Subject: Palm-sized toy quadcopter

Hello,

We make moulded plastic toys and want to add a palm-sized indoor quadcopter with propeller guards, for beginners from eight years up. We plan 200,000 a year. The craft may cost us USD 7 to build, without handset, charging lead and packing.

It has to lie in our existing tray pocket, 95 x 95 mm and 30 mm deep, ready to fly. Please keep it under 22 g. We have promised the trade 0.09 hours of hover on a charge, which is 5.4 minutes, and it must still climb on a half-empty battery. Our 2.4 GHz handset should control it across a 15 m hall. Charging is by our USB lead, which gives 5 V through a two-pin plug at 1.25 mm pitch.

Beginners fly into walls. A flat wall must not reach the propellers, and the craft should survive a 1 m drop on a hard floor. A parent should be able to change a broken propeller or guard without tools. The child must be able to tell front from back in the air, also in a dim room. From above, the body should be in our metallic red.

The toy must pass EN 62115, and the battery must not come out without a tool.

Two things about our factory. Our moulds simply open and shut; we do not run side slides. The final assembly line does not solder, though circuit boards can arrive with everything on them already soldered.

Could you send us a design that we can tool up for?

Regards,
Product manager, flying toys

## Design

**What the weight and the tray leave us**

1. **Weight to lift.** The limit is 22 g. I expect about 19 g and size the drives for 19.2 g, so each rotor hovers at 19.2 / 4 = 4.8 gf. A 1 m drop then brings 0.0192 x 9.81 x 1 = 0.19 J.

2. **Rotors on the corners of a square.** They stand 39 mm apart, with the nose between two of them. With one rotor straight ahead, the same spacing would measure 55.2 + 2 x 21.35 = 97.9 mm over the guards, too much for the tray unless the craft lay turned by 45 degrees.

3. **Propellers of 36 mm.** The tray would take 42 mm. At equal thrust that saves about a seventh of the 0.67 W shaft power (0.21 mNm x 3,183 rad/s), or 0.10 W. But torque and current rise by about a sixth, which adds some 0.07 W of winding heat, and arms and guards grow heavier. Little is left, so I stay at 36 mm with 3 mm between discs.

4. **Brushed motors, direct drive.** Each motor is a bought 6 x 15 mm coreless type with a 0.8 mm shaft. Brushless motors would need six power transistors each, 24 in all; these need four. The USD 7 decides it. At 17,000 rpm a volt the motor suits the propeller without gears.
   - Hover needs an estimated 0.21 mNm at 30,400 rpm.
   - Full throttle on a half-empty cell needs 0.36 mNm at 38,800 rpm.
   - At the controller's 0.9 A limit the motor makes 0.9 x 0.56 = 0.50 mNm, about 0.46 after friction.
   - Two bronze bushes carry the shaft. A boss on the winding takes the propeller's pull, in flight at most about 0.1 N, to the lower bush.

5. **One 150 mAh lithium-polymer cell.** Hover draws about 4.8 W. With 80 % of the charge usable, 3.7 x 0.15 x 0.8 / 4.8 = 0.092 h. At the current limit the craft draws 3.65 A; a 25C cell gives 0.15 x 25 = 3.75 A.

**Motors in the legs, cell between them**

6. **Height.** Motors standing on top of a 19.2 mm body would bring the hubs to 19.2 + 15 + 7.3 = 41.5 mm. So the motors hang beside the body in open cages that are also the legs, and the cell lies between them. The hubs end at 26.1 mm.

7. **Motor seats.** The 6.0 mm can is pressed into a 5.91 mm seat on the cage's ribs, and the motor's end cap stands on 0.3 mm ledges. The upper shell has a lip 0.2 mm above the can: it traps the motor in a crash without holding the seam open. Windows up to 9.4 mm above the floor cool the can.

8. **Two halves, parted 15 mm above the floor.** Both are ABS with main walls of 1 mm. Nylon would take a knock better, but it swells with moisture, and these pieces hold press fits and locate the board. The lower frame is moulded black; the top shell is sprayed metallic red.

9. **Snaps and screws.** Snaps alone would let a child reach the cell. Screws alone would leave the shell loose while the craft is turned over. So four tabs catch 0.3 mm behind barbs on the frame, then four 1.4 x 4 mm screws go in from below. The shell's posts pass through the board into the frame.

**Walls, fingers and finding the nose**

10. **Guards as long arcs.** A flat wall needs only 90 degrees of each guard. But arcs of 104 degrees would leave gaps of 32 mm, through which a child's fingers can reach blades that turn at 30,400 rpm in hover. So each arc spans 212 degrees, and its ends stand 0.8 mm from its neighbours', which closes the craft's outline all round. Full rings would need 42.7 mm between motors, so longer arms, and the added rod would lie inside that outline. The rod is 1.1 mm thick and stands on four struts, and at least 1.9 mm separates guard and blade tip. All four guards weigh about 0.9 g. The blades are still open above and below, and before release they must not cut a test finger put in from there.

11. **Guards as separate nylon pieces.** Moulded on the shell, one broken arc would scrap the shell. Each guard has a slit spigot that snaps into the collar over the motor, and a key that keeps the arc outward.

12. **Nylon propellers.** Each has a blind bore with three flats round a 0.76 mm circle, which grip the 0.8 mm shaft. It should pull off by hand. Clockwise propellers carry a small pip under each blade, and the arms they belong on carry one too.

13. **Front and back.** The front propellers are white and the rear ones black. Three greenish-white lamps light the nose.

**Wiring without solder on the line**

14. **One board at the seam.** It carries controller, gyro, radio, charger, switch, lamps and all sockets. Four pins on the frame locate it. The charge socket opens at the tail.

15. **Plugs.** Each motor and the cell has a keyed plug that goes in from above. Motor leads rise in a duct on the inner side of each leg; cell leads come up through a notch in the board.

16. **Aerial.** A 29 mm wire, about a quarter wave at 2.4 GHz, is soldered on with the rest of the board. A printed aerial would need a strip free of copper.

17. **Cell pad.** The gap between cell and board is 2 mm. A 2.5 mm soft foam pad fills it and presses with up to 245 mm² x 0.01 N/mm² = 2.5 N, about 60 times the cell's weight. It also takes up swelling.

**Making**

- Lower frame: injection moulded ABS, parted at the seam. Cavity and core meet at the cage windows, so no slides are needed.
- Top shell: injection moulded ABS, its tabs' eyes open upward so that they need no slides, then sprayed with bores and posts masked.
- Guards: injection moulded black nylon with a stepped parting and no undercut.
- Propellers: injection moulded nylon in two hands, each run in white and in black.
- Board: 0.8 mm glass-epoxy, four layers, delivered populated and tested.
- Pad: adhesive foam, cut on a steel-rule die.
- Bought: motors, cell, screws, plugs, sockets, switch and lamps.

**Assembly and service**

1. Lay the cell between the frame's ribs and stick the pad on it.
2. Lower the board on to its pins.
3. Press in the motors by their cans, leads in the ducts.
4. Plug in the motors, then the cell, with the switch off.
5. Push the shell down until the tabs catch; turn over and drive the screws.
6. Snap in the guards, then press on the propellers, pip to pip.
7. Calibrate and hover.

To reach the cell, pull the propellers, take out the screws, spring the tabs, then unplug and lift the board.

**Check against the brief**

- Tray pocket of 95 x 95 x 30 mm: met, 81.7 x 81.7 x 26.1 mm over guards and hubs.
- Under 22 g: met on the estimate of 19 g; to be weighed.
- 0.09 h of hover: to be tested. The estimate of 0.092 h leaves almost no margin. If it falls short, the craft needs a larger cell, and a tub to suit.
- Climb on a half-empty cell: to be tested. I estimate 7.8 gf a rotor, 1.6 times the 19.2 g weight.
- 15 m range: to be tested.
- 5 V lead and two-pin plug: the socket has two pins at 1.25 mm, but plugs of that pitch differ in housing and polarity, so we need a sample of the buyer's lead. The charging circuit is untried and to be tested.
- Flat wall: to be tested. At rest the guards stand at least 3.3 mm beyond the discs, but a knock that bends them in by 1.9 mm can reach the blades. Their bending at flying speed must be worked out before release, and rod or struts thickened if it is too much. A table corner or chair leg meets the guards too, as their ends stand 0.8 mm apart.
- Fingers: to be tested from above and below, where the blades lie open. If they cut the test finger, softer blades or a grille must be worked out; the model has neither.
- 1 m drop: to be tested.
- Changes without tools: to be tested. I estimate 10 to 25 N for a guard and 12 to 25 N for a propeller. The propeller must come off before its guard.
- Front from back: white propellers and nose lamps provide it; visibility in a dim room to be tested.
- Metallic red from above: met, but for a black edge of about 0.4 mm at the nose, 0.6 mm of the black switch knob and the black tips of the four barbs, which show through the tabs. The buyer has still to say whether these may stay black.
- Battery behind a tool: met, four screws. EN 62115 as a whole: to be tested.
- No slides, no solder on the line: met.
- USD 7: not costed; prices at 200,000 a year must be gathered before tooling. Brushed direct drive, slide-free moulds and a single board serve it.
- Weak spot: the snap tabs strain by an estimated 2.2 %, and more at one inside corner. ABS yields at some 2 to 3 %, so a rounder corner or a catch of less than 0.3 mm must be worked out before release. They should then be tried over repeated openings.

design.py (build123d, millimetres) builds the pieces and their assembly, and ends with product, the parts list, where each made piece names the folder of its shop programs. Its other words: bodies: what moves as one, the first standing still; joins: how the copies of a body hold; joints: a tree, each at 0 in the pose drawn; holds_by: the pair that keeps a setting, or hand, or load; stops: copies that meet at the end of a range; cables: drawn only; order: each copy with the way it comes from, and how far; show: about six seconds of the product at work; yearly: how many are made in a year; spec: the ratings, loads, sizes and flows of such a product; drives: what moves each axis; balances: it walks, flies, swims or balances. Part 1 of 2:

FILE: design.py
"""Palm-sized toy quadcopter: red shell on a black frame, four coreless motors, guarded propellers. The nose points to -y."""
from copy import deepcopy
from functools import cache
from math import cos, hypot, radians, sin, tan

from build123d import *


# ---- Layout
MOTOR_XY = 19.5
ARM_R = hypot(MOTOR_XY, MOTOR_XY)
SEAM_Z = 15
WALL = 1
DRAFT = 1
INNER_EDGE, LEAD_IN = 0.3, 0.3
ARM_HALF, POD_R = 4.35, 4.75
NOSE_CORNER, SIDE_CORNER, REAR_CORNER = (6.7, -14), (12.8, 7.6), (6.8, 13)
TAIL_ROOT_X, TAIL_CORNER = 4.9, (4.2, 14.5)
SIDE_WINDOW_Y, SIDE_WINDOW_W, WINDOW_HEAD = 1.2, 5.4, 15.7

# ---- Motor: 0615 coreless, with a 0.8 shaft
MOTOR_D, MOTOR_L, MOTOR_Z, CAP_D, CAP_RIM = 6, 15, 3.8, 5.9, 0.5
MOTOR_TOP = MOTOR_Z + MOTOR_L
LIP_Z = MOTOR_TOP + 0.2  # the collar's lip stands clear of the can, so that the seam always shuts
SHAFT_D, SHAFT_OUT = 0.8, 5
CAN_BORE, CAN_LID, TUBE_D, TUBE_Z = 5.4, 0.4, 2, 4.2
BUSH_D, BUSH_L, BUSH_PLAY, END_PLAY = 1.5, 1.2, 0.04, 0.1
MAGNET_D, MAGNET_L = 4, 9.4
COIL_D, COIL_BORE, COIL_Z, COIL_L, DISC_T = 5.1, 4.3, 2.8, 11, 0.9
COMMUTATOR_D, COMMUTATOR_Z, CAP_FLOOR, CAP_H, CAP_BORE = 1.4, 1.5, 1.2, 2.4, 4.2
BRUSH_L, BRUSH_T, BRUSH_H = 2.2, 0.1, 0.6
CAN_GRIP = 0.09  # interference of the can on its cage's ribs

# ---- Top shell
BAND_TOP, BEVEL, DECK_EDGE = 16.6, 23, 0.3
DECK_Z, CROWN_R = 19.2, 450
BROW_Z, BROW_TOP, BROW_BACK, BROW_PROUD, BROW_EDGE = 17.6, 18.7, 1.3, 0.1, 0.8
COLLAR_R, COLLAR_Z, COLLAR_TOP, COLLAR_EDGE = 4.4, 17, 20, 0.5
COLLAR_BLEND, STEP_EDGE, CORNER_BLEND = 0.6, 0.5, 1
COLLAR_HOLE, THROAT_Z, KEY_W, KEY_R, KEY_PLAY = 4.8, 19.55, 1, 3, 0.1
TAB_OUT, TAB_T, TAB_W, TAB_Z, TAB_TOP, TAB_CORNER, TAB_EDGE = 5.9, 1, 6, 12.7, 17.1, 1.2, 0.3
TAB_IN = TAB_OUT - TAB_T
TAB_GAP = 0.8  # behind the tab's legs, which hang free from its top
EYE_W, EYE_Z, EYE_IN = 2.3, 13.8, 4.4
CATCH = 0.3  # how far the barbs of frame and guard reach behind their edges

# ---- Screws, 1.4 x 4 for plastics
SCREW_X, SCREW_Y, SCREW_SEAT = 12.7, 13.2, 13
SCREW_D, SCREW_L, SCREW_TIP, HEAD_D, HEAD_H = 1.4, 4, 1.1, 2.7, 1.15
PILOT_D, PILOT_TOP, CLEAR_D, WELL_D = 1.1, 17.7, 1.6, 3
POST_D, POST_Z, SOCKET_D, BOSS_D, TIE_W = 2.9, 14, 3.15, 5.1, 1
RELIEF_W, RELIEF_DEPTH = 2.6, 0.6  # in each boss, under the soldered leg of the motor's transistor
PIN_D, PIN_OUT, PIN_TOP, PIN_PLAY = 1.3, 3.4, 16.4, 0.15  # the board's locating pins, outboard of the screws

# ---- Lower frame
ARM_Z, ARM_LEAN, ARM_EDGE = 11.8, 6, 1
TUB_W, TUB_FRONT, TUB_REAR, TUB_CORNER, TUB_LEAN = 24, -12.9, 12.2, 3.8, 2
BELLY_Z, BELLY_EDGE = 4.5, 3.2
NOSE_W, NOSE_FRONT, NOSE_CORNER_R, NOSE_LEAN = 17.6, NOSE_CORNER[1] + 0.02, 4, 3
BULGE_R, BULGE_HALF, BULGE_PROUD, BULGE_Z, BULGE_TOP, BULGE_FOOT = 20, 5.4, 0.5, 12.2, 13.7, 7
PORT_W, PORT_Z, PORT_HOOD_W = 4.45, 11.4, 7.1  # the port holds the charge socket within 0.1
VENTS, VENT_W, VENT_PITCH, VENT_TOP, VENT_BACK = 3, 1.9, 4.3, 9, -9
BELLY_VENT_L = 13
CAGE_R, RIB_W, WINDOW_TOP = 4, 1.8, 9.4
SEAT_L, SEAT_LEDGE, MOUTH_R = 2.8, 0.35, 3.55
FIN_W, FIN_R, FIN_Z, FIN_LEAN = 3.9, 5.4, 6, 11
DUCT_W = 1.9
BARB_W, BARB_R, BARB_Z, BARB_LAND = 1.9, TAB_IN + CATCH, EYE_Z + 0.2, 0.2
LAMP_PITCH, LAMP_NOTCH_W, LAMP_NOTCH_Z, NOTCH_Z = 5.3, 2.6, 13.8, 13.5
CELL_PLAY, CELL_RIB_W, CELL_RIB_Y, CELL_RIB_PITCH, CELL_RIB_TOP = 0.2, 1.1, -3, 8, 10.3
END_RIB_PITCH = 12.6
PIP_D, PIP_H, PIP_ON_ARM, PIP_ON_BLADE = 0.9, 0.5, (20.2, 2.1), 4  # marks under the clockwise propellers and their arms

# ---- Guard
GUARD_R, GUARD_Z, GUARD_SPAN = 20.8, 24, 212  # the ends of neighbouring guards stand 0.8 apart
ROD_D, BALL_D, GUARD_POST_D, GUARD_POST_R = 1.1, 1.8, 1.4, 20.65
STRUT_Z, KINK_R, KINK_BEND = 20.7, 7.2, 3
STRUTS = ((37.5, 51), (96, 72))  # on each side: the angle of the strut's post, and that at which it leaves the ring
RING_D, RING_BORE, RING_TOP, RING_EDGE = 5.4, 3.6, 21.3, 0.2
LUG_W, LUG_R, KEY_LUG_W, KEY_LUG_R = 3, 4, 1.3, 3.2
SPIGOT_D, SPIGOT_Z, SLIT_W, NAIL_NOTCH = COLLAR_HOLE - 0.1, MOTOR_TOP + 0.1, 1.7, 0.4
NUB_W, NUB_ANGLE, NUB_R, NUB_Z = 1.3, 110, COLLAR_HOLE / 2 + CATCH, THROAT_Z - CATCH

# ---- Propeller
PROP_R, BLADE_Z, BLADE_EDGE = 18, 23.9, 0.3
HUB_D, HUB_Z, HUB_TOP = 3.1, 20.5, 26.1
HUB_BORE, HUB_MOUTH, HUB_FLATS, HUB_GRIP = 1, 1.4, 3, 0.04  # it pulls off with 12 to 25 N
BLADE = [(0.7, 2.2, 27, 0.8), (3, 3.4, 25, 0.75), (5.5, 4.2, 22, 0.7), (8, 4.6, 18, 0.7), (11, 4.5, 15, 0.65),
         (13.5, 4.1, 13, 0.6), (15.5, 3.4, 12, 0.6), (16.8, 2.6, 11, 0.55), (17.6, 1.7, 11, 0.5), (PROP_R, 0.6, 11, 0.35)]

# ---- Board and what it carries
BOARD_T, BOARD_INSET, BOARD_REACH, BOARD_CORNER = 0.8, 1.25, 22.5, 0.8
BOARD_TOP = SEAM_Z + BOARD_T
LEAD_NOTCH_Y, LEAD_NOTCH_W, LEAD_NOTCH_DEPTH, LEAD_NOTCH_CORNER = 4.3, 4.2, 1.3, 0.5
LAMP_Y, SIDE_LAMP_X, SIDE_LAMP_PITCH = -11.8, -10.6, 1.9
SIDE_LAMP_YS = [SIDE_WINDOW_Y + k * SIDE_LAMP_PITCH for k in (1, 0, -1)]
SWITCH_X, SWITCH_Y, SWITCH_L, SWITCH_W, SWITCH_H = 9.6, -2.4, 6.7, 2.6, 1.4
KNOB_W, KNOB_L, KNOB_H, SWITCH_TRAVEL = 1.3, 2.5, 0.8, 1.5
SOCKET_Y, SOCKET_PITCH, SOCKET_L, SOCKET_H = 10, 1.25, 5.5, 3.5
AERIAL_PAD = (9, -5.1)

# ---- Keyed plugs that mate from above, Molex Pico-EZmate
WAY_PITCH, HEADER_BACK, HEADER_MOUTH, HEADER_RIM, HEADER_H = 1.2, 2, 2.5, 1.5, 1.4
HEADER_WALL, HEADER_FLOOR, PLUG_TOP, PLUG_KEY, PLUG_GRIP = 0.5, 0.25, 1.55, 0.5, 0.03
MOTOR_WAYS, MOTOR_HEADER_IN = 2, 5.2  # inboard of the screw
CELL_WAYS, CELL_HEADER = 5, (4.9, 2.2)
LEAD_D, CELL_LEAD_D, LEAD_Z = 0.5, 0.6, BOARD_TOP + 0.9

# ---- Cell, size 751720
CELL_W, CELL_L, CELL_T, CELL_EDGE, CELL_FRONT = 17, 20, 7.5, 1.5, -11
CELL_Z = BELLY_Z + WALL
TAPE_L, TAPE_TOP = 2.6, 3.6
PAD_W, PAD_L, PAD_T, PAD_CORNER, PAD_Y = 16, 16, 2.5, 3.5, -2.2  # the pad at its free thickness

UP = (Align.CENTER, Align.CENTER, Align.MIN)
DOWN = (Align.CENTER, Align.CENTER, Align.MAX)
CORNERS, ARM_ANGLES = ((1, -1), (1, 1), (-1, 1), (-1, -1)), (-45, 45, 135, 225)
MOTOR_PLACES = [(sx * MOTOR_XY, sy * MOTOR_XY) for sx, sy in CORNERS]
SCREW_PLACES = [(sx * SCREW_X, sy * SCREW_Y) for sx, sy in CORNERS]
SENSES = (-1, 1, -1, 1)  # of the rotors; 1 is anticlockwise from above


# ---------------------------------------------------------------- sketches and features that several pieces share
def polar(r, angle):
    return r * cos(radians(angle)), r * sin(radians(angle))


def taper(height, angle=DRAFT):
    return height * tan(radians(angle))


def on_arms(shape, places=MOTOR_PLACES):
    """Four copies of a feature, one on each arm, with x pointing outward."""
    return [deepcopy(shape).moved(Location((x, y, 0), angle)) for (x, y), angle in zip(places, ARM_ANGLES)]


def by_screws(out):
    """On each arm, the place so far outboard of its screw."""
    return [Location((x, y, 0), angle) * Pos(out, 0) for (x, y), angle in zip(SCREW_PLACES, ARM_ANGLES)]


def plan(inset=0.0, z=SEAM_Z):
    """The outline of body and arms at the seam, drawn in by inset."""
    side, _ = polar(ARM_HALF, 45)
    far, near = MOTOR_XY + side, MOTOR_XY - side
    half = [NOSE_CORNER, (near, -far), (far, -near), (SIDE_CORNER[0], -SIDE_CORNER[1]), SIDE_CORNER,
            (far, near), (near, far), REAR_CORNER, (TAIL_ROOT_X, REAR_CORNER[1]), TAIL_CORNER]
    with BuildSketch(Plane.XY.offset(z)) as outline:
        Polygon(*half, *[(-x, y) for x, y in reversed(half)], align=None)
        if inset:
            offset(amount=-inset, kind=Kind.INTERSECTION)
    return outline.sketch


def oblong(width, y0, y1, z, corner=0.0, x=0.0):
    """A rectangle from y0 to y1 at height z."""
    with BuildSketch(Plane.XY.offset(z)) as outline:
        with Locations((x, (y0 + y1) / 2)):
            Rectangle(width, y1 - y0)
        if corner:
            fillet(outline.vertices(), corner)
    return outline.sketch


def profile(*points):
    """A half section through the points (r, z), to be revolved about z; two points in a list are an arc through the first to the second."""
    with BuildSketch(Plane.XZ) as section:
        with BuildLine():
            last = points[0]
            for step in (*points[1:], points[0]):
                last = (ThreePointArc(last, *step) if isinstance(step, list) else Line(last, step)) @ 1
        make_face()
    return section.sketch


def dome(r, z, way):
    """For a profile: the point midway along a quarter circle about (0, z), above (1) or below (-1)."""
    across, high = polar(r, 45)
    return across, z + way * high


def drafted(outline, z, lean=DRAFT, edge=0.0):
    """The outline extruded from its own height to z, with walls that lean inward and a round far edge."""
    base = outline.face().center().Z
    with BuildPart() as solid:
        extrude(outline, amount=abs(z - base), dir=(0, 0, z - base))
        draft(solid.faces().filter_by(lambda f: abs(f.normal_at().Z) < 0.1), Plane((0, 0, base), z_dir=(0, 0, z - base)), lean)
        if edge:
            fillet(solid.faces().sort_by(Axis.Z)[0 if z < base else -1].edges(), edge)
    return solid.part


def side_window():
    """The opening for the side lamps, across the seam."""
    with BuildPart() as window:
        with Locations((-SIDE_CORNER[0], SIDE_WINDOW_Y, NOTCH_Z)):
            Box(3 * WALL, SIDE_WINDOW_W, WINDOW_HEAD - NOTCH_Z, align=UP)
    return window.part


def lamp_windows():
    """The openings for the nose lamps, across the seam."""
    with BuildPart() as windows:
        with Locations((0, NOSE_CORNER[1], LAMP_NOTCH_Z)), GridLocations(LAMP_PITCH, 0, 3, 1):
            Box(LAMP_NOTCH_W, 4 * WALL, WINDOW_HEAD - LAMP_NOTCH_Z, align=UP)
    return windows.part


def pip():
    """A round-ended mark that hangs under z = 0"""
    r = PIP_D / 2
    with BuildPart() as mark:
        revolve(profile((0, -PIP_H), [dome(r, r - PIP_H, -1), (r, r - PIP_H)], (r, 0.1), (0, 0.1)), Axis.Z)
    return mark.part


def at_nubs(shape):
    """Two copies of a feature, one at each of the guard's nubs."""
    return [shape.rotate(Axis.Z, side * NUB_ANGLE) for side in (1, -1)]


def nub_segment(section, width):
    """A slice of a ring of that section, along +x."""
    with BuildPart() as segment:
        revolve(section.rotate(Axis.Z, -90), Axis.Z, 180)
        Box(2 * COLLAR_HOLE, width, 2 * RING_TOP, mode=Mode.INTERSECT)
    return segment.part


def key(play, z):
    """The round-ended key under the guard's outer lug, or with play its keyway"""
    with BuildPart() as bar:
        with BuildSketch(Plane.XY.offset(z)):
            with Locations(((KEY_R + play) / 2, 0)):
                SlotOverall(KEY_R + play, KEY_W + play)
        extrude(amount=COLLAR_TOP - z)
    return bar.part


# ---------------------------------------------------------------- top shell
def deck(inset, knee, edge, blend=0.0):
    """Body and arms above the seam: an upright band, a bevel and a shallow crown."""
    top, reach = DECK_Z - inset, ARM_R + 2 * POD_R
    crown = [(r, top - CROWN_R + (CROWN_R ** 2 - r ** 2) ** 0.5) for r in (reach / 2, reach)]
    with BuildPart() as body:
        add(drafted(plan(inset), knee))
        add(drafted(plan(inset + taper(knee - SEAM_Z), knee), top + 0.1, BEVEL))
        revolve(profile((0, top), crown, (reach, COLLAR_TOP), (0, COLLAR_TOP)), Axis.Z, mode=Mode.SUBTRACT)
        if blend:  # where the arms leave the body's sides
            fillet(body.edges().filter_by(lambda e: abs((e @ 0).Z - (e @ 1).Z) > 1 and abs(abs(e.center().Y) - SIDE_CORNER[1]) < 1), blend)
        fillet(body.faces().sort_by(Axis.Z)[-1].outer_wire().edges(), edge)
    return body.part


def pilot():
    """The section of the hole in which a screw forms its thread"""
    r = PILOT_D / 2
    return profile((0, POST_Z), (r + LEAD_IN / 2, POST_Z), (r, POST_Z + LEAD_IN), (r - taper(PILOT_TOP - POST_Z, 0.55), PILOT_TOP), (0, PILOT_TOP))


def tab_gaps():
    """The room behind the two legs of a snap tab"""
    leg = (TAB_W - EYE_W) / 2
    with BuildPart() as gaps:
        with Locations((TAB_IN - TAB_GAP / 2, 0, SEAM_Z)), GridLocations(0, TAB_W - leg, 1, 2):
            Box(TAB_GAP, leg, TAB_TOP - TAB_T - SEAM_Z, align=UP)
        fillet(gaps.edges().filter_by(Axis.Y).group_by(Axis.Z)[-1], INNER_EDGE)
    return gaps.part


def at_collar_root(edge):
    """Whether the edge is one along which an arm's back meets its collar."""
    x, y, z = edge @ 0.5
    return abs(hypot(abs(x) - MOTOR_XY, abs(y) - MOTOR_XY) - COLLAR_R) < 0.1 and COLLAR_Z + 1 < z < DECK_Z and hypot(x, y) < ARM_R - 1


@cache
def shell_skin():
    with BuildPart() as tab:  # a stirrup that springs over the frame's barb; its legs and the bridges at their tops bend
        with BuildSketch(Plane.YZ.offset(TAB_IN)) as face:
            with Locations((0, (TAB_Z + TAB_TOP) / 2)):
                Rectangle(TAB_W, TAB_TOP - TAB_Z)
            chamfer(face.vertices().group_by(Axis.Y)[0], TAB_CORNER)
            fillet(face.vertices().filter_by(lambda v: v.Y < SEAM_Z), TAB_CORNER / 2)
        extrude(amount=TAB_T)
        with BuildSketch(Plane.XZ) as bridge:
            under = TAB_TOP - TAB_T
            Polygon((MOTOR_D / 2, under), (TAB_IN, under), (TAB_IN, SEAM_Z), (TAB_OUT, SEAM_Z), (TAB_OUT, TAB_TOP), (MOTOR_D / 2, TAB_TOP), align=None)
            fillet(bridge.vertices().sort_by_distance((TAB_IN, under))[0], INNER_EDGE)
        extrude(amount=TAB_W / 2, both=True)
        fillet(tab.faces().sort_by(Axis.X)[-1].edges(), TAB_EDGE)
        with BuildSketch(Plane.XZ):  # lead-in for the barb
            Polygon((TAB_IN, TAB_Z), (TAB_IN + LEAD_IN / 2, TAB_Z), (TAB_IN, TAB_Z + LEAD_IN), align=None)
        extrude(amount=EYE_W / 2, both=True, mode=Mode.SUBTRACT)
    with BuildPart() as collar:
        revolve(profile((0, SEAM_Z), (POD_R, SEAM_Z), (POD_R - taper(BAND_TOP - SEAM_Z), BAND_TOP + 0.1),
                        (COLLAR_R + taper(COLLAR_TOP - COLLAR_Z), COLLAR_Z), (COLLAR_R, COLLAR_TOP), (0, COLLAR_TOP)), Axis.Z)
        fillet(collar.faces().sort_by(Axis.Z)[-1].edges(), COLLAR_EDGE)
        fillet(collar.edges().filter_by(GeomType.CIRCLE).filter_by_position(Axis.Z, BAND_TOP, COLLAR_Z - 0.1), STEP_EDGE)
    with BuildPart() as eye:
        with Locations((EYE_IN, 0, EYE_Z)):
            Box(2 * WALL, EYE_W, TAB_TOP - EYE_Z, align=(Align.MIN, Align.CENTER, Align.MIN))
    with BuildPart() as seat:  # the guard's seat, with its lead-in and keyway
        r = COLLAR_HOLE / 2
        revolve(profile((0, LIP_Z), (r, LIP_Z), (r, COLLAR_TOP - LEAD_IN), (r + LEAD_IN / 2, COLLAR_TOP), (0, COLLAR_TOP)), Axis.Z)
        add(key(KEY_PLAY, LIP_Z))
    with BuildPart() as brow:  # over the nose lamps
        with BuildSketch(Plane.YZ) as section:
            nose = NOSE_CORNER[1] - BROW_PROUD
            back = nose + BROW_BACK
            Polygon((nose, SEAM_Z), (back + WALL, SEAM_Z), (back + WALL, BROW_TOP), (back, BROW_TOP), (nose + taper(BROW_Z - SEAM_Z), BROW_Z), align=None)
            fillet(section.vertices().sort_by_distance((nose, BROW_Z))[0], BROW_EDGE)
        extrude(amount=NOSE_CORNER[0] + 2 * BROW_PROUD, both=True)
    with BuildPart() as skin:
        add(deck(0, BAND_TOP, DECK_EDGE, CORNER_BLEND))
        add(on_arms(collar.part))
        fillet(skin.edges().filter_by(at_collar_root), COLLAR_BLEND)
        add(brow.part)
        add(on_arms(tab_gaps()), mode=Mode.SUBTRACT)
        add(on_arms(tab.part))
        add(on_arms(eye.part), mode=Mode.SUBTRACT)
        add(on_arms(seat.part), mode=Mode.SUBTRACT)
    return skin.part


@cache
def shell_room():
    """The hollow under the shell, round its posts and ribs"""
    with BuildPart() as post:
        revolve(profile((0, SEAM_Z), (POST_D / 2, SEAM_Z), (POST_D / 2, BOARD_TOP), (POST_D / 2 + taper(DECK_Z - BOARD_TOP), DECK_Z), (0, DECK_Z)), Axis.Z)
        toe = PIN_OUT - PIN_D / 2 - 0.2  # bears on the board, between the motor's leads
        add(drafted(oblong(toe, -TIE_W / 2, TIE_W / 2, DECK_Z, x=toe / 2), BOARD_TOP))
        revolve(pilot(), Axis.Z, mode=Mode.SUBTRACT)
    with BuildPart() as pocket:  # guides the can in, and traps it under the lip
        r = MOTOR_D / 2 + 0.05
        revolve(profile((0, SEAM_Z), (MOUTH_R + 0.05, SEAM_Z), (r + taper(LIP_Z - COLLAR_Z), COLLAR_Z), (r, LIP_Z), (0, LIP_Z)), Axis.Z)
        ramp = NUB_R + 0.1  # two recesses whose sloping roofs the guard's nubs bear on
        recess = profile((0, LIP_Z), (ramp, LIP_Z), (ramp, NUB_Z - 0.1), (COLLAR_HOLE / 2 - 0.1, THROAT_Z + 0.1), (0, THROAT_Z + 0.1))
        add(at_nubs(nub_segment(recess, NUB_W + 2 * LEAD_IN)))
    with BuildPart() as room:
        add(deck(WALL, BAND_TOP - 0.1, INNER_EDGE))
        add(on_arms(pocket.part))
        add(on_arms(post.part, SCREW_PLACES), mode=Mode.SUBTRACT)
    return room.part


def make_top_shell():
    with BuildPart() as spigot:  # each post runs on through the board into the frame's socket
        r = POST_D / 2
        revolve(profile((0, POST_Z), (r - LEAD_IN, POST_Z), (r, POST_Z + LEAD_IN), (r, SEAM_Z), (0, SEAM_Z)), Axis.Z)
        revolve(pilot(), Axis.Z, mode=Mode.SUBTRACT)
    with BuildPart() as shell:
        add(shell_skin())
        add(shell_room(), mode=Mode.SUBTRACT)
        add(on_arms(spigot.part, SCREW_PLACES))
        add([side_window(), lamp_windows()], mode=Mode.SUBTRACT)
    return shell.part


# ---------------------------------------------------------------- lower frame
def fin(wall):
    """The section of the lead duct on a leg's inner side: its outside, or with wall its inside."""
    r, top = FIN_R - wall, ARM_Z + WALL + wall / 2
    middle, knee = [(x, FIN_Z - z) for x, z in (polar(r, 50), polar(r, FIN_LEAN + 2))]
    return profile((0, FIN_Z - r), [middle, knee], (knee[0] + taper(top - knee[1], FIN_LEAN), top), (0, top))


def inboard(width):
    """A drafted slice from a leg's axis toward the body."""
    return drafted(oblong(2 * CAGE_R, -width / 2, width / 2, SEAM_Z, x=0.5 - CAGE_R), 0)


def tub(wall):
    """The cell's tub and its bulging nose: their outside, or with wall their inside."""
    with BuildPart() as body:
        add(drafted(oblong(TUB_W - 2 * wall, TUB_FRONT + wall, TUB_REAR - wall, SEAM_Z, TUB_CORNER - wall), BELLY_Z + wall, TUB_LEAN, BELLY_EDGE - wall))
        add(drafted(oblong(NOSE_W - 2 * wall, NOSE_FRONT + wall, 0, SEAM_Z, NOSE_CORNER_R - wall), BELLY_Z + wall, NOSE_LEAN, BELLY_EDGE - wall))
    return body.part


@cache
def frame_skin():
    with BuildPart() as windows:  # four windows leave a cross of ribs; the inner rib is as wide as the duct
        pitch = CAGE_R + RIB_W - 2 * taper(WINDOW_TOP)
        with GridLocations(pitch, pitch, 2, 2):
            add(drafted(oblong(CAGE_R, -CAGE_R / 2, CAGE_R / 2, -1), WINDOW_TOP))
        add(inboard(FIN_W), mode=Mode.SUBTRACT)
    with BuildPart() as leg:
        revolve(fin(0), Axis.Z)
        add(inboard(FIN_W), mode=Mode.INTERSECT)
        neck = ARM_Z - 0.5  # above it the cage flares to the collar
        revolve(profile((0, 0), [dome(CAGE_R, CAGE_R, -1), (CAGE_R, CAGE_R)], (CAGE_R + taper(neck - CAGE_R), neck),
                        [(CAGE_R + 0.3, ARM_Z + WALL), (POD_R - 0.05, SEAM_Z - 0.8)], (POD_R, SEAM_Z), (0, SEAM_Z)), Axis.Z)
        add(windows.part, mode=Mode.SUBTRACT)
        with BuildSketch(Plane.XZ):  # barb
            Polygon((CAGE_R, BARB_Z), (BARB_R, BARB_Z), (BARB_R, BARB_Z + BARB_LAND), (TAB_IN - 0.1, SEAM_Z - 0.1), (CAGE_R, SEAM_Z - 0.1), align=None)
        extrude(amount=BARB_W / 2, both=True)
    with BuildPart() as vent:  # wraps round the chin
        with BuildSketch(Plane.XZ.offset(-VENT_BACK)):
            with BuildLine():
                r, flare = VENT_W / 2, taper(VENT_TOP - BELLY_Z)
                Polyline((-r, VENT_TOP - r), (-r - flare, BELLY_Z - 1), (r + flare, BELLY_Z - 1), (r, VENT_TOP - r))
                ThreePointArc((r, VENT_TOP - r), (0, VENT_TOP), (-r, VENT_TOP - r))
            make_face()
        extrude(amount=VENT_BACK - NOSE_CORNER[1] + 1)
    with BuildPart() as bulge:  # the nose swells to a round shoulder under the lamps
        sunk = BULGE_R - 2 * BULGE_PROUD - 0.1
        shoulder = [(BULGE_R - 0.3, BULGE_TOP - 0.6), (BULGE_R, BULGE_Z)]
        cheek = [(BULGE_R - 0.35, (BULGE_Z + BULGE_FOOT) / 2), (sunk, BULGE_FOOT)]
        revolve(profile((sunk, BULGE_TOP), shoulder, cheek).rotate(Axis.Z, -109), Axis.Z, 38)
        add(oblong(2 * BULGE_HALF, BULGE_PROUD - BULGE_R, WALL - BULGE_R + BULGE_PROUD, SEAM_Z))  # the rim stands upright over it
        extrude(amount=SEAM_Z - BULGE_Z, dir=(0, 0, -1))
    with BuildPart() as skin:
        add(drafted(plan(), ARM_Z, ARM_LEAN, ARM_EDGE))
        add(tub(0))
        with Locations((0, NOSE_CORNER[1] - BULGE_PROUD + BULGE_R)):
            add(bulge.part)
        out, across = PIP_ON_ARM
        with Locations(*[Rot(0, 0, angle) * Pos(out, -across, ARM_Z) for angle, sense in zip(ARM_ANGLES, SENSES) if sense < 0]):
            add(pip())
        # hood of the charge port
        add(drafted(oblong(PORT_HOOD_W, SOCKET_Y - 1.5, TAIL_CORNER[1] - 0.05, SEAM_Z, ARM_EDGE), PORT_Z - WALL, NOSE_LEAN, 0.6))
        add(on_arms(leg.part))
        with GridLocations(VENT_PITCH, 0, VENTS, 1):
            add(vent.part, mode=Mode.SUBTRACT)
        with BuildSketch(Plane.XY.offset(BELLY_Z)):  # belly vents
            with GridLocations(VENT_PITCH, 0, VENTS, 1):
                SlotOverall(BELLY_VENT_L, VENT_W, rotation=90)
        extrude(amount=WALL + 0.1, mode=Mode.SUBTRACT)
        with Locations(*[(x, y, SCREW_SEAT) for x, y in SCREW_PLACES]):  # wells for the screw heads
            Cylinder(WELL_D / 2, SCREW_SEAT - ARM_Z, align=DOWN, mode=Mode.SUBTRACT)
            Cylinder(CLEAR_D / 2, POST_Z - SCREW_SEAT, align=UP, mode=Mode.SUBTRACT)
    return skin.part


def cell_rib(length, top):
    """A rib that runs along +x from the cell to the tub's wall, with a lead-in at its top"""
    with BuildPart() as rib:
        add(drafted(oblong(length, -CELL_RIB_W / 2, CELL_RIB_W / 2, BELLY_Z, x=length / 2), top))
        chamfer(rib.faces().sort_by(Axis.Z)[-1].edges().sort_by(Axis.X)[0], 2 * LEAD_IN)
    return rib.part


@cache
def frame_room():
    """The hollow in the frame, round its bosses and ribs"""
    floor = ARM_Z + WALL
    with BuildPart() as boss:  # carries the board, and takes the shell's post
        with Locations((0, 0, ARM_Z)):
            Cylinder(BOSS_D / 2, SEAM_Z - ARM_Z, align=UP)
            Box(TIE_W, 2 * POD_R, SEAM_Z - ARM_Z, align=UP)
        with BuildSketch(Plane.XY.offset(ARM_Z - WALL)):  # the rib on which the locating pin stands
            SlotCenterPoint((PIN_OUT / 2, 0), (PIN_OUT, 0), PIN_D)
        extrude(amount=SEAM_Z - ARM_Z + WALL)
        with Locations((-BOSS_D / 2, 0, SEAM_Z)):  # the relief on its inner side
            Box(BOSS_D, RELIEF_W, RELIEF_DEPTH, align=DOWN, mode=Mode.SUBTRACT)
        r = SOCKET_D / 2
        revolve(profile((0, POST_Z), (r, POST_Z), (r, SEAM_Z - LEAD_IN), (r + LEAD_IN, SEAM_Z), (0, SEAM_Z)), Axis.Z, mode=Mode.SUBTRACT)
    with BuildPart() as pocket:  # the can passes a lead-in, is gripped by the ribs and stands on their ledges
        revolve(fin(WALL), Axis.Z)
        add(inboard(DUCT_W), mode=Mode.INTERSECT)
        bore, ledge, mouth_z = (MOTOR_D - CAN_GRIP) / 2, MOTOR_D / 2 - SEAT_LEDGE, floor + 0.3
        revolve(profile((0, MOTOR_Z - ledge), [dome(ledge, MOTOR_Z, -1), (ledge, MOTOR_Z)], (bore, MOTOR_Z), (bore, MOTOR_Z + SEAT_L),
                        (bore + taper(mouth_z - MOTOR_Z - SEAT_L, 0.55), mouth_z), (MOUTH_R, SEAM_Z), (0, SEAM_Z)), Axis.Z)
    with BuildPart() as room:
        add(drafted(plan(WALL), floor, ARM_LEAN, INNER_EDGE))
        add(tub(WALL))
        add(on_arms(pocket.part))
        add(on_arms(boss.part, SCREW_PLACES), mode=Mode.SUBTRACT)
        side, front, rear = CELL_W / 2 + CELL_PLAY, CELL_FRONT - CELL_PLAY, CELL_FRONT + CELL_L + CELL_PLAY
        for y in (CELL_RIB_Y - CELL_RIB_PITCH / 2, CELL_RIB_Y + CELL_RIB_PITCH / 2):  # two ribs on each of its four sides locate the cell
            add([cell_rib(TUB_W / 2 - side, CELL_RIB_TOP).moved(Location((way * side, y), 90 - 90 * way)) for way in (1, -1)], mode=Mode.SUBTRACT)
        for x in (-END_RIB_PITCH / 2, END_RIB_PITCH / 2):
            add(cell_rib(front - NOSE_FRONT, CELL_RIB_TOP).moved(Location((x, front), -90)), mode=Mode.SUBTRACT)
            add(cell_rib(TUB_REAR - rear, CELL_Z + TAPE_TOP).moved(Location((x, rear), 90)), mode=Mode.SUBTRACT)
    return room.part


def board_pins():
    """Four pins that stand above the seam and locate the board before it reaches its bosses"""
    r = PIN_D / 2
    with BuildPart() as pin:
        revolve(profile((0, SEAM_Z), (r, SEAM_Z), (r, PIN_TOP - 2 * LEAD_IN), (r - LEAD_IN, PIN_TOP), (0, PIN_TOP)), Axis.Z)
    return [pin.part.moved(place) for place in by_screws(PIN_OUT)]


def frame_notches():
    """The openings in the frame's rim."""
    with BuildPart() as notches:
        add([lamp_windows(), side_window()])
        with Locations((SIDE_CORNER[0], SWITCH_Y, NOTCH_Z)):  # switch knob
            Box(3 * WALL, KNOB_W + SWITCH_TRAVEL + 0.8, BAND_TOP - NOTCH_Z, align=UP)
        with BuildSketch(Plane.XZ.offset(-REAR_CORNER[1])):  # charge port, with a lead-in for the socket
            half = [(PORT_W / 2, PORT_Z), (PORT_W / 2, SEAM_Z - 2 * LEAD_IN), (PORT_W / 2 + LEAD_IN, SEAM_Z)]
            Polygon(*half, *[(-x, z) for x, z in reversed(half)], align=None)
        extrude(amount=SOCKET_L / 2, both=True)
    return notches.part


def make_lower_frame():
    with BuildPart() as frame:
        add(frame_skin())
        add(frame_room(), mode=Mode.SUBTRACT)
        add(frame_notches(), mode=Mode.SUBTRACT)
        add(board_pins())
    return frame.part


# ---------------------------------------------------------------- guard
def nub_windows():
    """The flange is left open over each nub, so that the nub is moulded without an undercut"""
    half = NUB_W / 2 + taper(RING_TOP - NUB_Z, 3) + 0.02
    return at_nubs(drafted(oblong(2, -half, half, RING_TOP, x=RING_BORE / 2 + 1.1), NUB_Z, 3))


def guard_ring():
    """A spring clip. Its spigot slips into the collar, and two nubs snap under the lip; their slopes let it on and off with 10 to 25 N"""
    spigot, root = SPIGOT_D / 2, RING_BORE / 2 + 0.2
    nub = profile((root, SPIGOT_Z), (spigot, SPIGOT_Z), (NUB_R, NUB_Z), (root, NUB_Z + NUB_R - root))
    with BuildPart() as ring:
        with Locations((0, 0, COLLAR_TOP)):
            Cylinder(RING_D / 2, RING_TOP - COLLAR_TOP, align=UP)
        chamfer(ring.faces().sort_by(Axis.Z)[-1].edges(), RING_EDGE)
        add(nub_windows(), mode=Mode.SUBTRACT)
        revolve(profile((0, SPIGOT_Z), (spigot - LEAD_IN / 2, SPIGOT_Z), (spigot, SPIGOT_Z + LEAD_IN), (spigot, RING_TOP), (0, RING_TOP)), Axis.Z)
        add(at_nubs(nub_segment(nub, NUB_W)))
        with BuildSketch(Plane.XY.offset(COLLAR_TOP)):  # lugs, the outer one over the keyway
            with Locations((-LUG_R / 2, 0)):
                RectangleRounded(LUG_R, LUG_W, RING_EDGE)
            with Locations((KEY_LUG_R / 2, 0)):
                RectangleRounded(KEY_LUG_R, KEY_LUG_W, RING_EDGE)
        extrude(amount=RING_TOP - COLLAR_TOP)
        add(key(0, LIP_Z))  # keeps the arc outward
        with BuildSketch(Plane.XZ):  # a notch for a finger nail
            Polygon((-LUG_R, COLLAR_TOP), (NAIL_NOTCH - LUG_R, COLLAR_TOP), (-LUG_R, COLLAR_TOP + NAIL_NOTCH), align=None)
        extrude(amount=LUG_W, both=True, mode=Mode.SUBTRACT)
        with Locations((-LUG_R / 2, 0, SPIGOT_Z)):  # the slit parts the inner lug into two ears; pinched, they draw the nubs in
            Box(LUG_R, SLIT_W, RING_TOP - SPIGOT_Z, align=UP, mode=Mode.SUBTRACT)
    return ring.part


def make_guard():
    """About the motor's axis, at its height in the craft; x points outward."""
    with BuildPart(mode=Mode.PRIVATE) as post:
        r, top = GUARD_POST_D / 2, GUARD_Z - 0.3
        revolve(profile((0, STRUT_Z - r), [dome(r, STRUT_Z, -1), (r, STRUT_Z)], (r, top), [dome(r, top, 1), (0, top + r)]), Axis.Z)
    with BuildPart() as guard:
        with BuildLine(Plane.XY.offset(GUARD_Z)) as arc:
            CenterArc((0, 0), GUARD_R, -GUARD_SPAN / 2, GUARD_SPAN)
        with BuildSketch(Plane(arc.line @ 0, z_dir=arc.line % 0)):
            Circle(ROD_D / 2)
        sweep(path=arc.line)
        for side in (1, -1):
            with Locations((*polar(GUARD_R, side * GUARD_SPAN / 2), GUARD_Z)):
                Sphere(BALL_D / 2)
            for angle, kink in STRUTS:
                foot = polar(GUARD_POST_R, side * angle)
                with BuildLine(Plane.XY.offset(STRUT_Z)) as strut:
                    FilletPolyline(polar(RING_BORE / 2, side * kink), polar(KINK_R, side * kink), foot, radius=KINK_BEND)
                with BuildSketch(Plane(strut.line @ 0, z_dir=strut.line % 0)):
                    Circle(ROD_D / 2)
                sweep(path=strut.line)
                with Locations(Location((*foot, 0), side * angle)):
                    add(deepcopy(post.part))
        add(guard_ring())
        with Locations((0, 0, SPIGOT_Z)):
            Cylinder(RING_BORE / 2, RING_TOP - SPIGOT_Z, align=UP, mode=Mode.SUBTRACT)
    return guard.part


# ---------------------------------------------------------------- propellers
def make_propeller_ccw():
    """Lifts when it turns anticlockwise, seen from above: the leading edge is the high one."""
    with BuildPart() as blade:
        for radius, chord, angle, thick in BLADE:  # flat-bottomed sections, thickest toward the leading edge
            lead = Vector(chord / 2, BLADE_Z + taper(chord / 2, angle))
            trail = Vector(-chord / 2, BLADE_Z - taper(chord / 2, angle))
            land = Vector(0, BLADE_EDGE / 2)
            with BuildSketch(Plane.YZ.offset(radius)):
                with BuildLine():
                    Polyline(lead + land, lead - land, trail - land, trail + land)
                    Spline(trail + land, trail + (lead - trail) * 0.6 - land + Vector(0, thick), lead + land)
                make_face()
        loft()
    with BuildPart() as prop:
        r, neck = HUB_D / 2, HUB_TOP - HUB_D / 2
        revolve(profile((0, HUB_Z), (r - taper(neck - HUB_Z), HUB_Z), (r, neck), [dome(r, neck, 1), (0, HUB_TOP)]).rotate(Axis.Z, 90), Axis.Z)
        with PolarLocations(0, 2):
            add(blade.part)
        # The shaft bottoms in a blind bore and bites into its flats, whose plastic gives way into the corners
        with BuildSketch(Plane.XY.offset(HUB_Z)):
            RegularPolygon((SHAFT_D - HUB_GRIP) / 2, HUB_FLATS, major_radius=False)
            Circle(HUB_BORE / 2, mode=Mode.INTERSECT)
        extrude(amount=MOTOR_TOP + SHAFT_OUT - HUB_Z, mode=Mode.SUBTRACT)
        revolve(profile((0, HUB_Z), (HUB_MOUTH / 2, HUB_Z), (0, HUB_Z + HUB_MOUTH / 2)), Axis.Z, mode=Mode.SUBTRACT)
    return prop.part


def make_propeller_cw():
    with BuildPart() as prop:
        mirror(make_propeller_ccw(), Plane.XZ)
        with Locations((0, 0, BLADE_Z)), PolarLocations(PIP_ON_BLADE, 2):  # it goes on an arm that has the same pip
            add(pip())
    return prop.part


# ---------------------------------------------------------------- board and pad
def make_flight_board():
    """The body's outline with four short arms, whose forked tips take the frame's pins and which the screws clamp"""
    with BuildPart() as board:
        with BuildSketch() as outline:
            add(plan(BOARD_INSET, 0))
            Rectangle(2 * BOARD_REACH, 2 * BOARD_REACH, rotation=45, mode=Mode.INTERSECT)
            fillet(outline.vertices(), BOARD_CORNER)
            with Locations((SIDE_CORNER[0] - BOARD_INSET, LEAD_NOTCH_Y)):  # the cell's leads come up here
                Rectangle(2 * LEAD_NOTCH_DEPTH, LEAD_NOTCH_W, mode=Mode.SUBTRACT)
            fillet(outline.vertices().filter_by(lambda v: v.X > 0 and abs(v.Y - LEAD_NOTCH_Y) < LEAD_NOTCH_W / 2 + 0.1), LEAD_NOTCH_CORNER)
            with Locations(*by_screws(PIN_OUT + PIN_D)):
                SlotCenterToCenter(2 * PIN_D, PIN_D + PIN_PLAY, mode=Mode.SUBTRACT)
        extrude(amount=BOARD_T, dir=(0, 0, 1))
        with Locations(*SCREW_PLACES):
            Hole(SOCKET_D / 2)
    return board.part


def make_cell_pad():
    """Soft polyurethane foam tape (10 kPa), stuck on the pouch and squeezed by the board. It holds the cell down and the board up
    against the shell, takes up the cell's swelling and cushions a crash"""
    with BuildPart() as foam:
        with BuildSketch():
            RectangleRounded(PAD_W, PAD_L, PAD_CORNER)
        extrude(amount=PAD_T)
    return foam.part


# ---------------------------------------------------------------- the bought motor; z = 0 is the outer face of its end cap
def make_motor_can():
    """The drawn shell, with the central tube that carries magnet and bushes."""
    r, lid = MOTOR_D / 2, MOTOR_L - CAN_LID
    with BuildPart() as can:
        revolve(profile((CAN_BORE / 2, CAP_RIM), (r, CAP_RIM), (r, MOTOR_L - 0.2), (r - 0.2, MOTOR_L), (BUSH_D / 2, MOTOR_L), (BUSH_D / 2, TUBE_Z),
                        (TUBE_D / 2, TUBE_Z), (TUBE_D / 2, lid), (CAN_BORE / 2, lid)), Axis.Z)
    return can.part


def make_motor_magnet():
    with BuildPart() as magnet:
        with Locations((0, 0, TUBE_Z)):
            Cylinder(MAGNET_D / 2, MAGNET_L, align=UP)
            Hole(TUBE_D / 2)
    return magnet.part


def make_motor_bush():
    with BuildPart() as bush:
        Cylinder(BUSH_D / 2, BUSH_L, align=UP)
        Hole((SHAFT_D + BUSH_PLAY) / 2)
    return bush.part


def make_motor_cap():
    """Carries the brushes, and takes the shaft's end when the propeller is pressed on."""
    with BuildPart() as cap:
        Cylinder(CAP_D / 2, CAP_RIM, align=UP)
        Cylinder(CAN_BORE / 2, CAP_H, align=UP)
        with Locations((0, 0, CAP_FLOOR)):
            Cylinder(CAP_BORE / 2, CAP_H, align=UP, mode=Mode.SUBTRACT)
    return cap.part


def make_motor_brush():
    """A leaf that lies on the commutator, and its terminal in the cap."""
    with BuildPart() as brush:
        with Locations((0.6, (COMMUTATOR_D + BRUSH_T) / 2, COMMUTATOR_Z + 0.2)):
            Box(BRUSH_L, BRUSH_T, BRUSH_H, align=UP)
        with Locations((1.5, COMMUTATOR_D / 2 + BRUSH_T, CAP_FLOOR)):
            Box(0.4, 2 * BRUSH_T, COMMUTATOR_Z + 0.2 + BRUSH_H - CAP_FLOOR, align=UP)
    return brush.part


def make_motor_shaft():
    r, top = SHAFT_D / 2, MOTOR_L + SHAFT_OUT
    with BuildPart() as shaft:
        revolve(profile((0, CAP_FLOOR + 0.03), (r, CAP_FLOOR + 0.15), (r, top - 0.1), (r - 0.1, top), (0, top)), Axis.Z)
    return shaft.part


def make_motor_winding():
    """Hollow coil, end disc and commutator. The disc's boss carries the propeller's pull to the lower bush."""
    top, disc, boss = COIL_Z + COIL_L, COIL_Z + DISC_T, TUBE_Z - END_PLAY
    with BuildPart() as winding:
        revolve(profile((SHAFT_D / 2, COMMUTATOR_Z), (COMMUTATOR_D / 2, COMMUTATOR_Z), (COMMUTATOR_D / 2, COIL_Z), (COIL_D / 2, COIL_Z),
                        (COIL_D / 2, top), (COIL_BORE / 2, top), (COIL_BORE / 2, disc), (COMMUTATOR_D / 2, disc),
                        (COMMUTATOR_D / 2, boss), (SHAFT_D / 2, boss)), Axis.Z)
    return winding.part


# ---------------------------------------------------------------- other bought parts
def make_cell():
    with BuildPart() as cell:
        Box(CELL_W, CELL_L - TAPE_L, CELL_T, align=(Align.CENTER, Align.MIN, Align.MIN))
        fillet(cell.edges(), CELL_EDGE)
        with BuildPart() as tape:  # the protection circuit lies under the end tape
            with Locations((0, CELL_L, TAPE_TOP)):
                Box(CELL_W - 1, TAPE_L + 2, TAPE_TOP - 0.5, align=(Align.CENTER, Align.MAX, Align.MAX))
            fillet(tape.edges(), CELL_EDGE / 2)
    return cell.part


def lamp(length, depth, height, lens):
    """A side-view LED; it hangs under z = 0 and shines to -y."""
    with BuildPart() as led:
        with BuildSketch():
            with Locations((0, -depth / 2)):
                Circle(lens / 2)
            Rectangle(length, depth)
        extrude(amount=-height)
    return led.part


def make_nose_lamp():
    return lamp(3, 1, 1, 1.9)


def make_side_lamp():
    return lamp(1.6, 0.6, 0.6, 1.1)


def make_switch_body():
    """Slide switch MSK-12C02, on the pads of a C&K PCM12; it hangs under z = 0, knob to +x."""
    with BuildPart() as body:
        Box(SWITCH_W, SWITCH_L, SWITCH_H, align=DOWN)
        with Locations((0.3, 0, -SWITCH_H / 2)):
            Box(KNOB_W + 0.1, 2 * KNOB_W + SWITCH_TRAVEL, KNOB_H + 0.1, mode=Mode.SUBTRACT)
        with Locations((SWITCH_W / 2, 0, -SWITCH_H / 2)):
            Box(1, KNOB_W + SWITCH_TRAVEL + 0.2, KNOB_H + 0.1, mode=Mode.SUBTRACT)
    return body.part


def make_switch_knob():
    with BuildPart() as knob:
        with Locations((0.3, 0, -SWITCH_H / 2)):
            Box(KNOB_W, 2 * KNOB_W, KNOB_H)
        with Locations((SWITCH_W / 2 + KNOB_L, 0, -SWITCH_H / 2)):
            Box(KNOB_L + 1, KNOB_W, KNOB_H, align=(Align.MAX, Align.CENTER, Align.CENTER))
    return knob.part


def make_charge_socket():
    """Molex PicoBlade 53048-0210; it hangs under z = 0, mouth to +y, pins at the origin."""
    with BuildPart() as socket:
        with Locations((0, SOCKET_L / 2 - 1, 0)):
            Box(SOCKET_PITCH + 3, SOCKET_L, SOCKET_H, align=DOWN)
        with Locations((0, 3, -0.5)):
            Box(SOCKET_PITCH + 2, 3.2, SOCKET_H - 1, align=DOWN, mode=Mode.SUBTRACT)
        with Locations((0, 2.4, -1.3)), GridLocations(SOCKET_PITCH, 0, 2, 1):
            Box(0.3, 2.6, 0.7, align=DOWN)
    return socket.part


def plug_outline(ways, grip=0.0):
    """A plug seen from above, leads to +x. One corner is cut off, so that it goes in one way only."""
    half, back = ((ways - 1) * WAY_PITCH + grip) / 2 + HEADER_RIM - HEADER_WALL, HEADER_WALL - HEADER_BACK
    neck, shoulder = half - HEADER_WALL, HEADER_MOUTH - HEADER_WALL
    with BuildSketch(Plane.XY.offset(HEADER_FLOOR)) as outline:
        Polygon((back, -half), (shoulder, -half), (shoulder, -neck), (HEADER_MOUTH, -neck), (HEADER_MOUTH, neck), (shoulder, neck), (shoulder, half),
                (back + PLUG_KEY, half), (back, half - PLUG_KEY), align=None)
    return outline.sketch


def header(ways):
    """Molex Pico-EZmate 78171; it stands on z = 0 and is open at the top."""
    with BuildPart() as body:
        with Locations((-HEADER_BACK, 0)):
            Box(HEADER_BACK + HEADER_MOUTH, (ways - 1) * WAY_PITCH + 2 * HEADER_RIM, HEADER_H, align=(Align.MIN, Align.CENTER, Align.MIN))
        extrude(plug_outline(ways), amount=HEADER_H, dir=(0, 0, 1), mode=Mode.SUBTRACT)
    return body.part


def plug(ways):
    with BuildPart() as body:
        extrude(plug_outline(ways, PLUG_GRIP), amount=PLUG_TOP - HEADER_FLOOR, dir=(0, 0, 1))
        chamfer(body.faces().sort_by(Axis.Z)[0].edges(), LEAD_IN / 2)
    return body.part


def make_motor_socket():
    return header(MOTOR_WAYS)


def make_motor_plug():
    return plug(MOTOR_WAYS)


def make_cell_socket():
    return header(CELL_WAYS)


def make_cell_plug():
    return plug(CELL_WAYS)


def make_screw():
    """Pan head with a cross recess."""
    r, head = SCREW_D / 2, HEAD_D / 2
    with BuildPart() as screw:
        revolve(profile((0, -SCREW_L), (0.15, -SCREW_L), (r, SCREW_TIP - SCREW_L), (r, 0), (head, 0), (head, HEAD_H / 2),
                        [(head - 0.1, HEAD_H - 0.2), (head - 0.4, HEAD_H)], (0, HEAD_H)), Axis.Z)
        with Locations((0, 0, HEAD_H)), PolarLocations(0, 2, angular_range=180):
            Box(SCREW_D, SCREW_D / 4, HEAD_H / 2, align=DOWN, mode=Mode.SUBTRACT)
    return screw.part


# ---------------------------------------------------------------- the craft
ROTORS = [("front left rotor", "Front propeller CW-1", 115), ("rear left rotor", "Rear propeller CCW-1", 32),
          ("rear right rotor", "Rear propeller CW-1", 132), ("front right rotor", "Front propeller CCW-1", 164)]


def on_arm(k, out, across, z=0.0):
    """A point of arm k, given outward along the arm and across it."""
    return Vector(out, across, z).rotate(Axis.Z, ARM_ANGLES[k])


def wire(d, colour, corners):
    """A lead in the frame that runs straight from corner to corner, and rounds each with a radius of over three diameters."""
    corners, bend = [Vector(corner) for corner in corners], 3.15 * d
    ways = [(b - a).normalized() for a, b in zip(corners, corners[1:])]
    steps = [(corners[0], ways[0])]
    for corner, before, after in zip(corners[1:], ways, ways[1:]):
        half = radians(before.get_angle(after) / 2)
        crown = corner + (after - before).normalized() * bend * (1 / cos(half) - 1)
        steps += [(corner - before * bend * tan(half), before), (crown, (before + after).normalized()), (corner + after * bend * tan(half), after)]
    steps.append((corners[-1], ways[-1]))
    return {"d": d, "finish": f"{colour} rubber", "through": [["frame", *([round(v, 3) for v in vector] for vector in step)] for step in steps]}


def motor_lead(k, side, colour):
    """From the end cap round under the motor, up the duct, over the board's tip and past the post to its plug. Plus is side 1"""
    pair, duct = side * (LEAD_D / 2 + 0.05), ARM_R - 3.75
    leg = [(ARM_R + 0.9, MOTOR_Z), (ARM_R + 0.9, 1.8), (ARM_R - 1.9, 2.3), (duct, 4.1), (duct, ARM_Z + 0.5)]
    screw, mouth, wide, narrow = by_screws(0)[k], HEADER_MOUTH - MOTOR_HEADER_IN, side * (POST_D / 2 + 0.4), side * WAY_PITCH / 2
    arm = [(duct - hypot(SCREW_X, SCREW_Y), wide), (-0.75, wide), (mouth + 0.75, narrow), (mouth, narrow)]
    return wire(LEAD_D, colour, [on_arm(k, out, pair, z) for out, z in leg] + [(screw * Pos(x, y, LEAD_Z)).position for x, y in arm])

def cell_lead(k, colour):
    """Lead k, counted from the middle one: from the end tape up the tub's side and through the board's notch to the plug"""
    y, z = CELL_FRONT + CELL_L - TAPE_L / 2 + 0.5 * k, CELL_Z + 2.2 + 0.36 * k
    notch, way, mouth = LEAD_NOTCH_Y + 0.8 * k, CELL_HEADER[1] + WAY_PITCH * k, CELL_HEADER[0] + HEADER_MOUTH
    side, edge = TUB_W / 2 - WALL - 0.8, SIDE_CORNER[0] - BOARD_INSET - 0.1
    return wire(CELL_LEAD_D, colour, [(CELL_W / 2 - 0.5, y, z), (side, y, z), (side, notch, ARM_Z + 0.5 + 0.2 * k), (edge, notch, LEAD_Z + 0.8),
                                      (mouth + 0.9, way, LEAD_Z), (mouth, way, LEAD_Z)])


def aerial():
    """An insulated wire of about 29 mm, a quarter wave at 2.4 GHz, laid over the chips"""
    (x, y), z = AERIAL_PAD, BOARD_TOP + 1.7
    return wire(LEAD_D, "white", [(x, y, BOARD_TOP), (x, y, z), (2 - x, y, z), (2 - x, 3, z), (5 - x, 7, z)])


def motor_parts(k):
    return [f"Motor {part}-{k + 1}" for part in ("can", "magnet", "cap", "shaft", "winding")] + [f"Motor {part}-{2 * k + n}" for part in ("bush", "brush") for n in (1, 2)]


def spin(degrees, seconds):
    return {"move": {name: sense * degrees for (name, _, _), sense in zip(ROTORS, SENSES)}, "seconds": seconds, "steady": True}


if __name__ == "__main__":
    can, magnet, bush, cap, brush = make_motor_can(), make_motor_magnet(), make_motor_bush(), make_motor_cap(), make_motor_brush()
    shaft, winding, guard, screw = make_motor_shaft(), make_motor_winding(), make_guard(), make_screw()
    nose_lamp, side_lamp = make_nose_lamp(), make_side_lamp()
    motor_socket, motor_plug = make_motor_socket(), make_motor_plug()
    clockwise, anticlockwise = make_propeller_cw(), make_propeller_ccw()
    arms = [Location((*place, 0), angle) for place, angle in zip(MOTOR_PLACES, ARM_ANGLES)]
    motors = [arm * Pos(0, 0, MOTOR_Z) for arm in arms]
    hubs = [Location((*place, 0), rotor[2]) for place, rotor in zip(MOTOR_PLACES, ROTORS)]
    headers = [place * Pos(0, 0, BOARD_TOP) for place in by_screws(-MOTOR_HEADER_IN)]
    assembly = Compound(children=[
        Location() * make_lower_frame(),  # Lower frame-1
        Location() * make_top_shell(),  # Top shell-1
        *[arm * guard for arm in arms],  # Guard
        hubs[0] * clockwise,  # Front propeller CW-1
        hubs[1] * anticlockwise,  # Rear propeller CCW-1
        hubs[2] * clockwise,  # Rear propeller CW-1
        hubs[3] * anticlockwise,  # Front propeller CCW-1
        *[motor * can for motor in motors],  # Motor can
        *[motor * magnet for motor in motors],  # Motor magnet
        *[motor * Pos(0, 0, z) * bush for motor in motors for z in (TUBE_Z, MOTOR_L - BUSH_L)],  # Motor bush
        *[motor * cap for motor in motors],  # Motor cap
        *[motor * Rot(0, 0, turn) * brush for motor in motors for turn in (0, 180)],  # Motor brush
        *[motor * shaft for motor in motors],  # Motor shaft
        *[motor * winding for motor in motors],  # Motor winding
        Location((0, 0, SEAM_Z)) * make_flight_board(),  # Flight board-1
        *[Location((k * LAMP_PITCH, LAMP_Y, SEAM_Z)) * nose_lamp for k in (-1, 0, 1)],  # Nose lamp
        Location((SIDE_LAMP_X, SIDE_LAMP_YS[0], SEAM_Z), -90) * side_lamp,  # Green lamp-1
        Location((SIDE_LAMP_X, SIDE_LAMP_YS[1], SEAM_Z), -90) * side_lamp,  # Red lamp-1
        Location((SIDE_LAMP_X, SIDE_LAMP_YS[2], SEAM_Z), -90) * side_lamp,  # Charge lamp-1
        Location((SWITCH_X, SWITCH_Y, SEAM_Z)) * make_switch_body(),  # Switch body-1
        Location((SWITCH_X, SWITCH_Y - SWITCH_TRAVEL / 2, SEAM_Z)) * make_switch_knob(),  # Switch knob-1
        *[place * motor_socket for place in headers],  # Motor socket
        *[place * motor_plug for place in headers],  # Motor plug
        Location((*CELL_HEADER, BOARD_TOP)) * make_cell_socket(),  # Cell socket-1
        Location((*CELL_HEADER, BOARD_TOP)) * make_cell_plug(),  # Cell plug-1
        Location((0, SOCKET_Y, SEAM_Z)) * make_charge_socket(),  # Charge socket-1
        Location((0, PAD_Y, CELL_Z + CELL_T)) * make_cell_pad(),  # Cell pad-1
        Location((0, CELL_FRONT, CELL_Z)) * make_cell(),  # Cell-1
        *[Location((x, y, SCREW_SEAT), (180, 0, 0)) * screw for x, y in SCREW_PLACES],  # Screw
    ])

MOTOR = "coreless brushed motor 6 x 15, 3.7 V 0.9 A, 0.9 ohm, 17000 rpm a volt"
SWITCH = "slide switch SPDT with detent, MSK-12C02, 2.5 mm handle"
LAMPS = ["Nose lamp-1", "Nose lamp-2", "Nose lamp-3", "Green lamp-1", "Red lamp-1", "Charge lamp-1"]
SOCKETS = [*[f"Motor socket-{k}" for k in range(1, 5)], "Cell socket-1"]
PLUGS = [*[f"Motor plug-{k}" for k in range(1, 5)], "Cell plug-1"]
ABOVE, BELOW = [0, 0, 1], [0, 0, -1]
product = {
    "name": "Micro quadcopter",
    "yearly": 200000,
    "pieces": {
        "Lower frame": {"folder": "lower_frame", "material": "ABS", "finish": "black plastic"},
        "Top shell": {"folder": "top_shell", "material": "ABS", "finish": "#b3101f metallic paint"},
        "Guard": {"folder": "guard", "material": "PA6", "finish": "black plastic"},
        "Front propeller CW": {"folder": "propeller_cw", "material": "PA6", "finish": "white plastic"},
        "Rear propeller CW": {"folder": "propeller_cw", "material": "PA6", "finish": "black plastic"},
        "Front propeller CCW": {"folder": "propeller_ccw", "material": "PA6", "finish": "white plastic"},
        "Rear propeller CCW": {"folder": "propeller_ccw", "material": "PA6", "finish": "black plastic"},
        "Flight board": {"folder": "flight_board", "material": "FR4", "finish": "green plastic"},  # green solder mask
        "Cell pad": {"folder": "cell_pad", "material": "foam", "finish": "dark grey foam"},
        "Motor can": {"bought": MOTOR, "finish": "chrome", "material": "steel", "grams": 0.7},
        "Motor magnet": {"bought": MOTOR, "finish": "blackened steel", "material": "magnet", "grams": 0.55},
        "Motor bush": {"bought": MOTOR, "finish": "brass", "material": "sintered bronze", "grams": 0.01},
        "Motor cap": {"bought": MOTOR, "finish": "white plastic", "material": "PA6", "grams": 0.05},
        "Motor brush": {"bought": MOTOR, "finish": "brass", "material": "phosphor bronze", "grams": 0.002},
        "Motor shaft": {"bought": MOTOR, "finish": "steel", "material": "stainless steel 420", "grams": 0.07},
        "Motor winding": {"bought": MOTOR, "finish": "copper", "material": "copper", "grams": 0.3},
        "Nose lamp": {"bought": "side-view LED 3 x 2 x 1, green-white, 10 mA", "finish": "#d8ffd8 plastic", "grams": 0.01},
        "Green lamp": {"bought": "side-view LED 1.6 x 1.2 x 0.6, green, 2 mA", "finish": "#40e030 plastic", "grams": 0.002},
        "Red lamp": {"bought": "side-view LED 1.6 x 1.2 x 0.6, red, 2 mA", "finish": "#ff3020 plastic", "grams": 0.002},
        "Charge lamp": {"bought": "side-view LED 1.6 x 1.2 x 0.6, yellow, 2 mA", "finish": "#f0e040 plastic", "grams": 0.002},
        "Switch body": {"bought": SWITCH, "finish": "steel", "grams": 0.08},
        "Switch knob": {"bought": SWITCH, "finish": "black plastic", "grams": 0.01},
        "Charge socket": {"bought": "charge socket, Molex PicoBlade 53048-0210, 2 pins", "finish": "#efe8d2 plastic", "material": "PA6", "grams": 0.08},
        "Motor socket": {"bought": "keyed socket, Molex Pico-EZmate 78171-0002, 2 pins, 2.5 A", "finish": "black plastic", "material": "PA6", "grams": 0.03},
        "Motor plug": {"bought": "keyed plug, Molex Pico-EZmate 78172-0002, 2 pins, 2.5 A", "finish": "black plastic", "material": "PA6", "grams": 0.02},
        "Cell socket": {"bought": "keyed socket, Molex Pico-EZmate 78171-0005, 5 pins, 2 A each", "finish": "black plastic", "material": "PA6", "grams": 0.05},
        "Cell plug": {"bought": "keyed plug, Molex Pico-EZmate 78172-0005, 5 pins, 2 A each", "finish": "black plastic", "material": "PA6", "grams": 0.05},
        "Cell": {"bought": "lithium-polymer cell 751720, 3.7 V 150 mAh 25C, with 10k thermistor and protection circuit that trips at 5 A",
                 "finish": "aluminium", "grams": 4},
        "Screw": {"bought": "TAPPING 1.4x4"},
    },
    "bodies": {
        "frame": ["Lower frame-1"],
        **{name: [prop, f"Motor shaft-{k + 1}", f"Motor winding-{k + 1}"] for k, (name, prop, _) in enumerate(ROTORS)},
        "switch knob": ["Switch knob-1"],
    },
    "joins": [
        ["Top shell-1", "Lower frame-1", "snap"],  # a tab at each motor; the four screws then clamp the halves
        *[[f"Motor can-{k}", "Lower frame-1", "press"] for k in range(1, 5)],
        *[[f"Guard-{k}", "Top shell-1", "snap"] for k in range(1, 5)],
        *[[prop, f"Motor shaft-{k + 1}", "press"] for k, (_, prop, _) in enumerate(ROTORS)],
        *[[part, "Flight board-1", "solder"] for part in (*LAMPS, *SOCKETS, "Switch body-1", "Charge socket-1")],
        *[[*pair, "press"] for pair in zip(PLUGS, SOCKETS)],  # their friction lock
        ["Cell pad-1", "Cell-1", "glue"],  # by the tape's own adhesive; the face toward the board is dry
    ],
    "joints": [
        *[{"name": name, "type": "hinge", "on": "frame", "moves": name, "at": [*place, MOTOR_TOP], "axis": ABOVE}
          for place, (name, _, _) in zip(MOTOR_PLACES, ROTORS)],
        # 0 is on
        {"name": "power switch", "type": "slide", "on": "frame", "moves": "switch knob", "at": [SWITCH_X, SWITCH_Y, SEAM_Z - SWITCH_H / 2],
         "axis": [0, 1, 0], "range": [0, SWITCH_TRAVEL], "holds_by": ["Switch knob-1", "Switch body-1"]},
    ],
    "stops": [{"joint": "power switch", "at": at, "between": ["Switch knob-1", "Switch body-1"]} for at in (0, SWITCH_TRAVEL)],
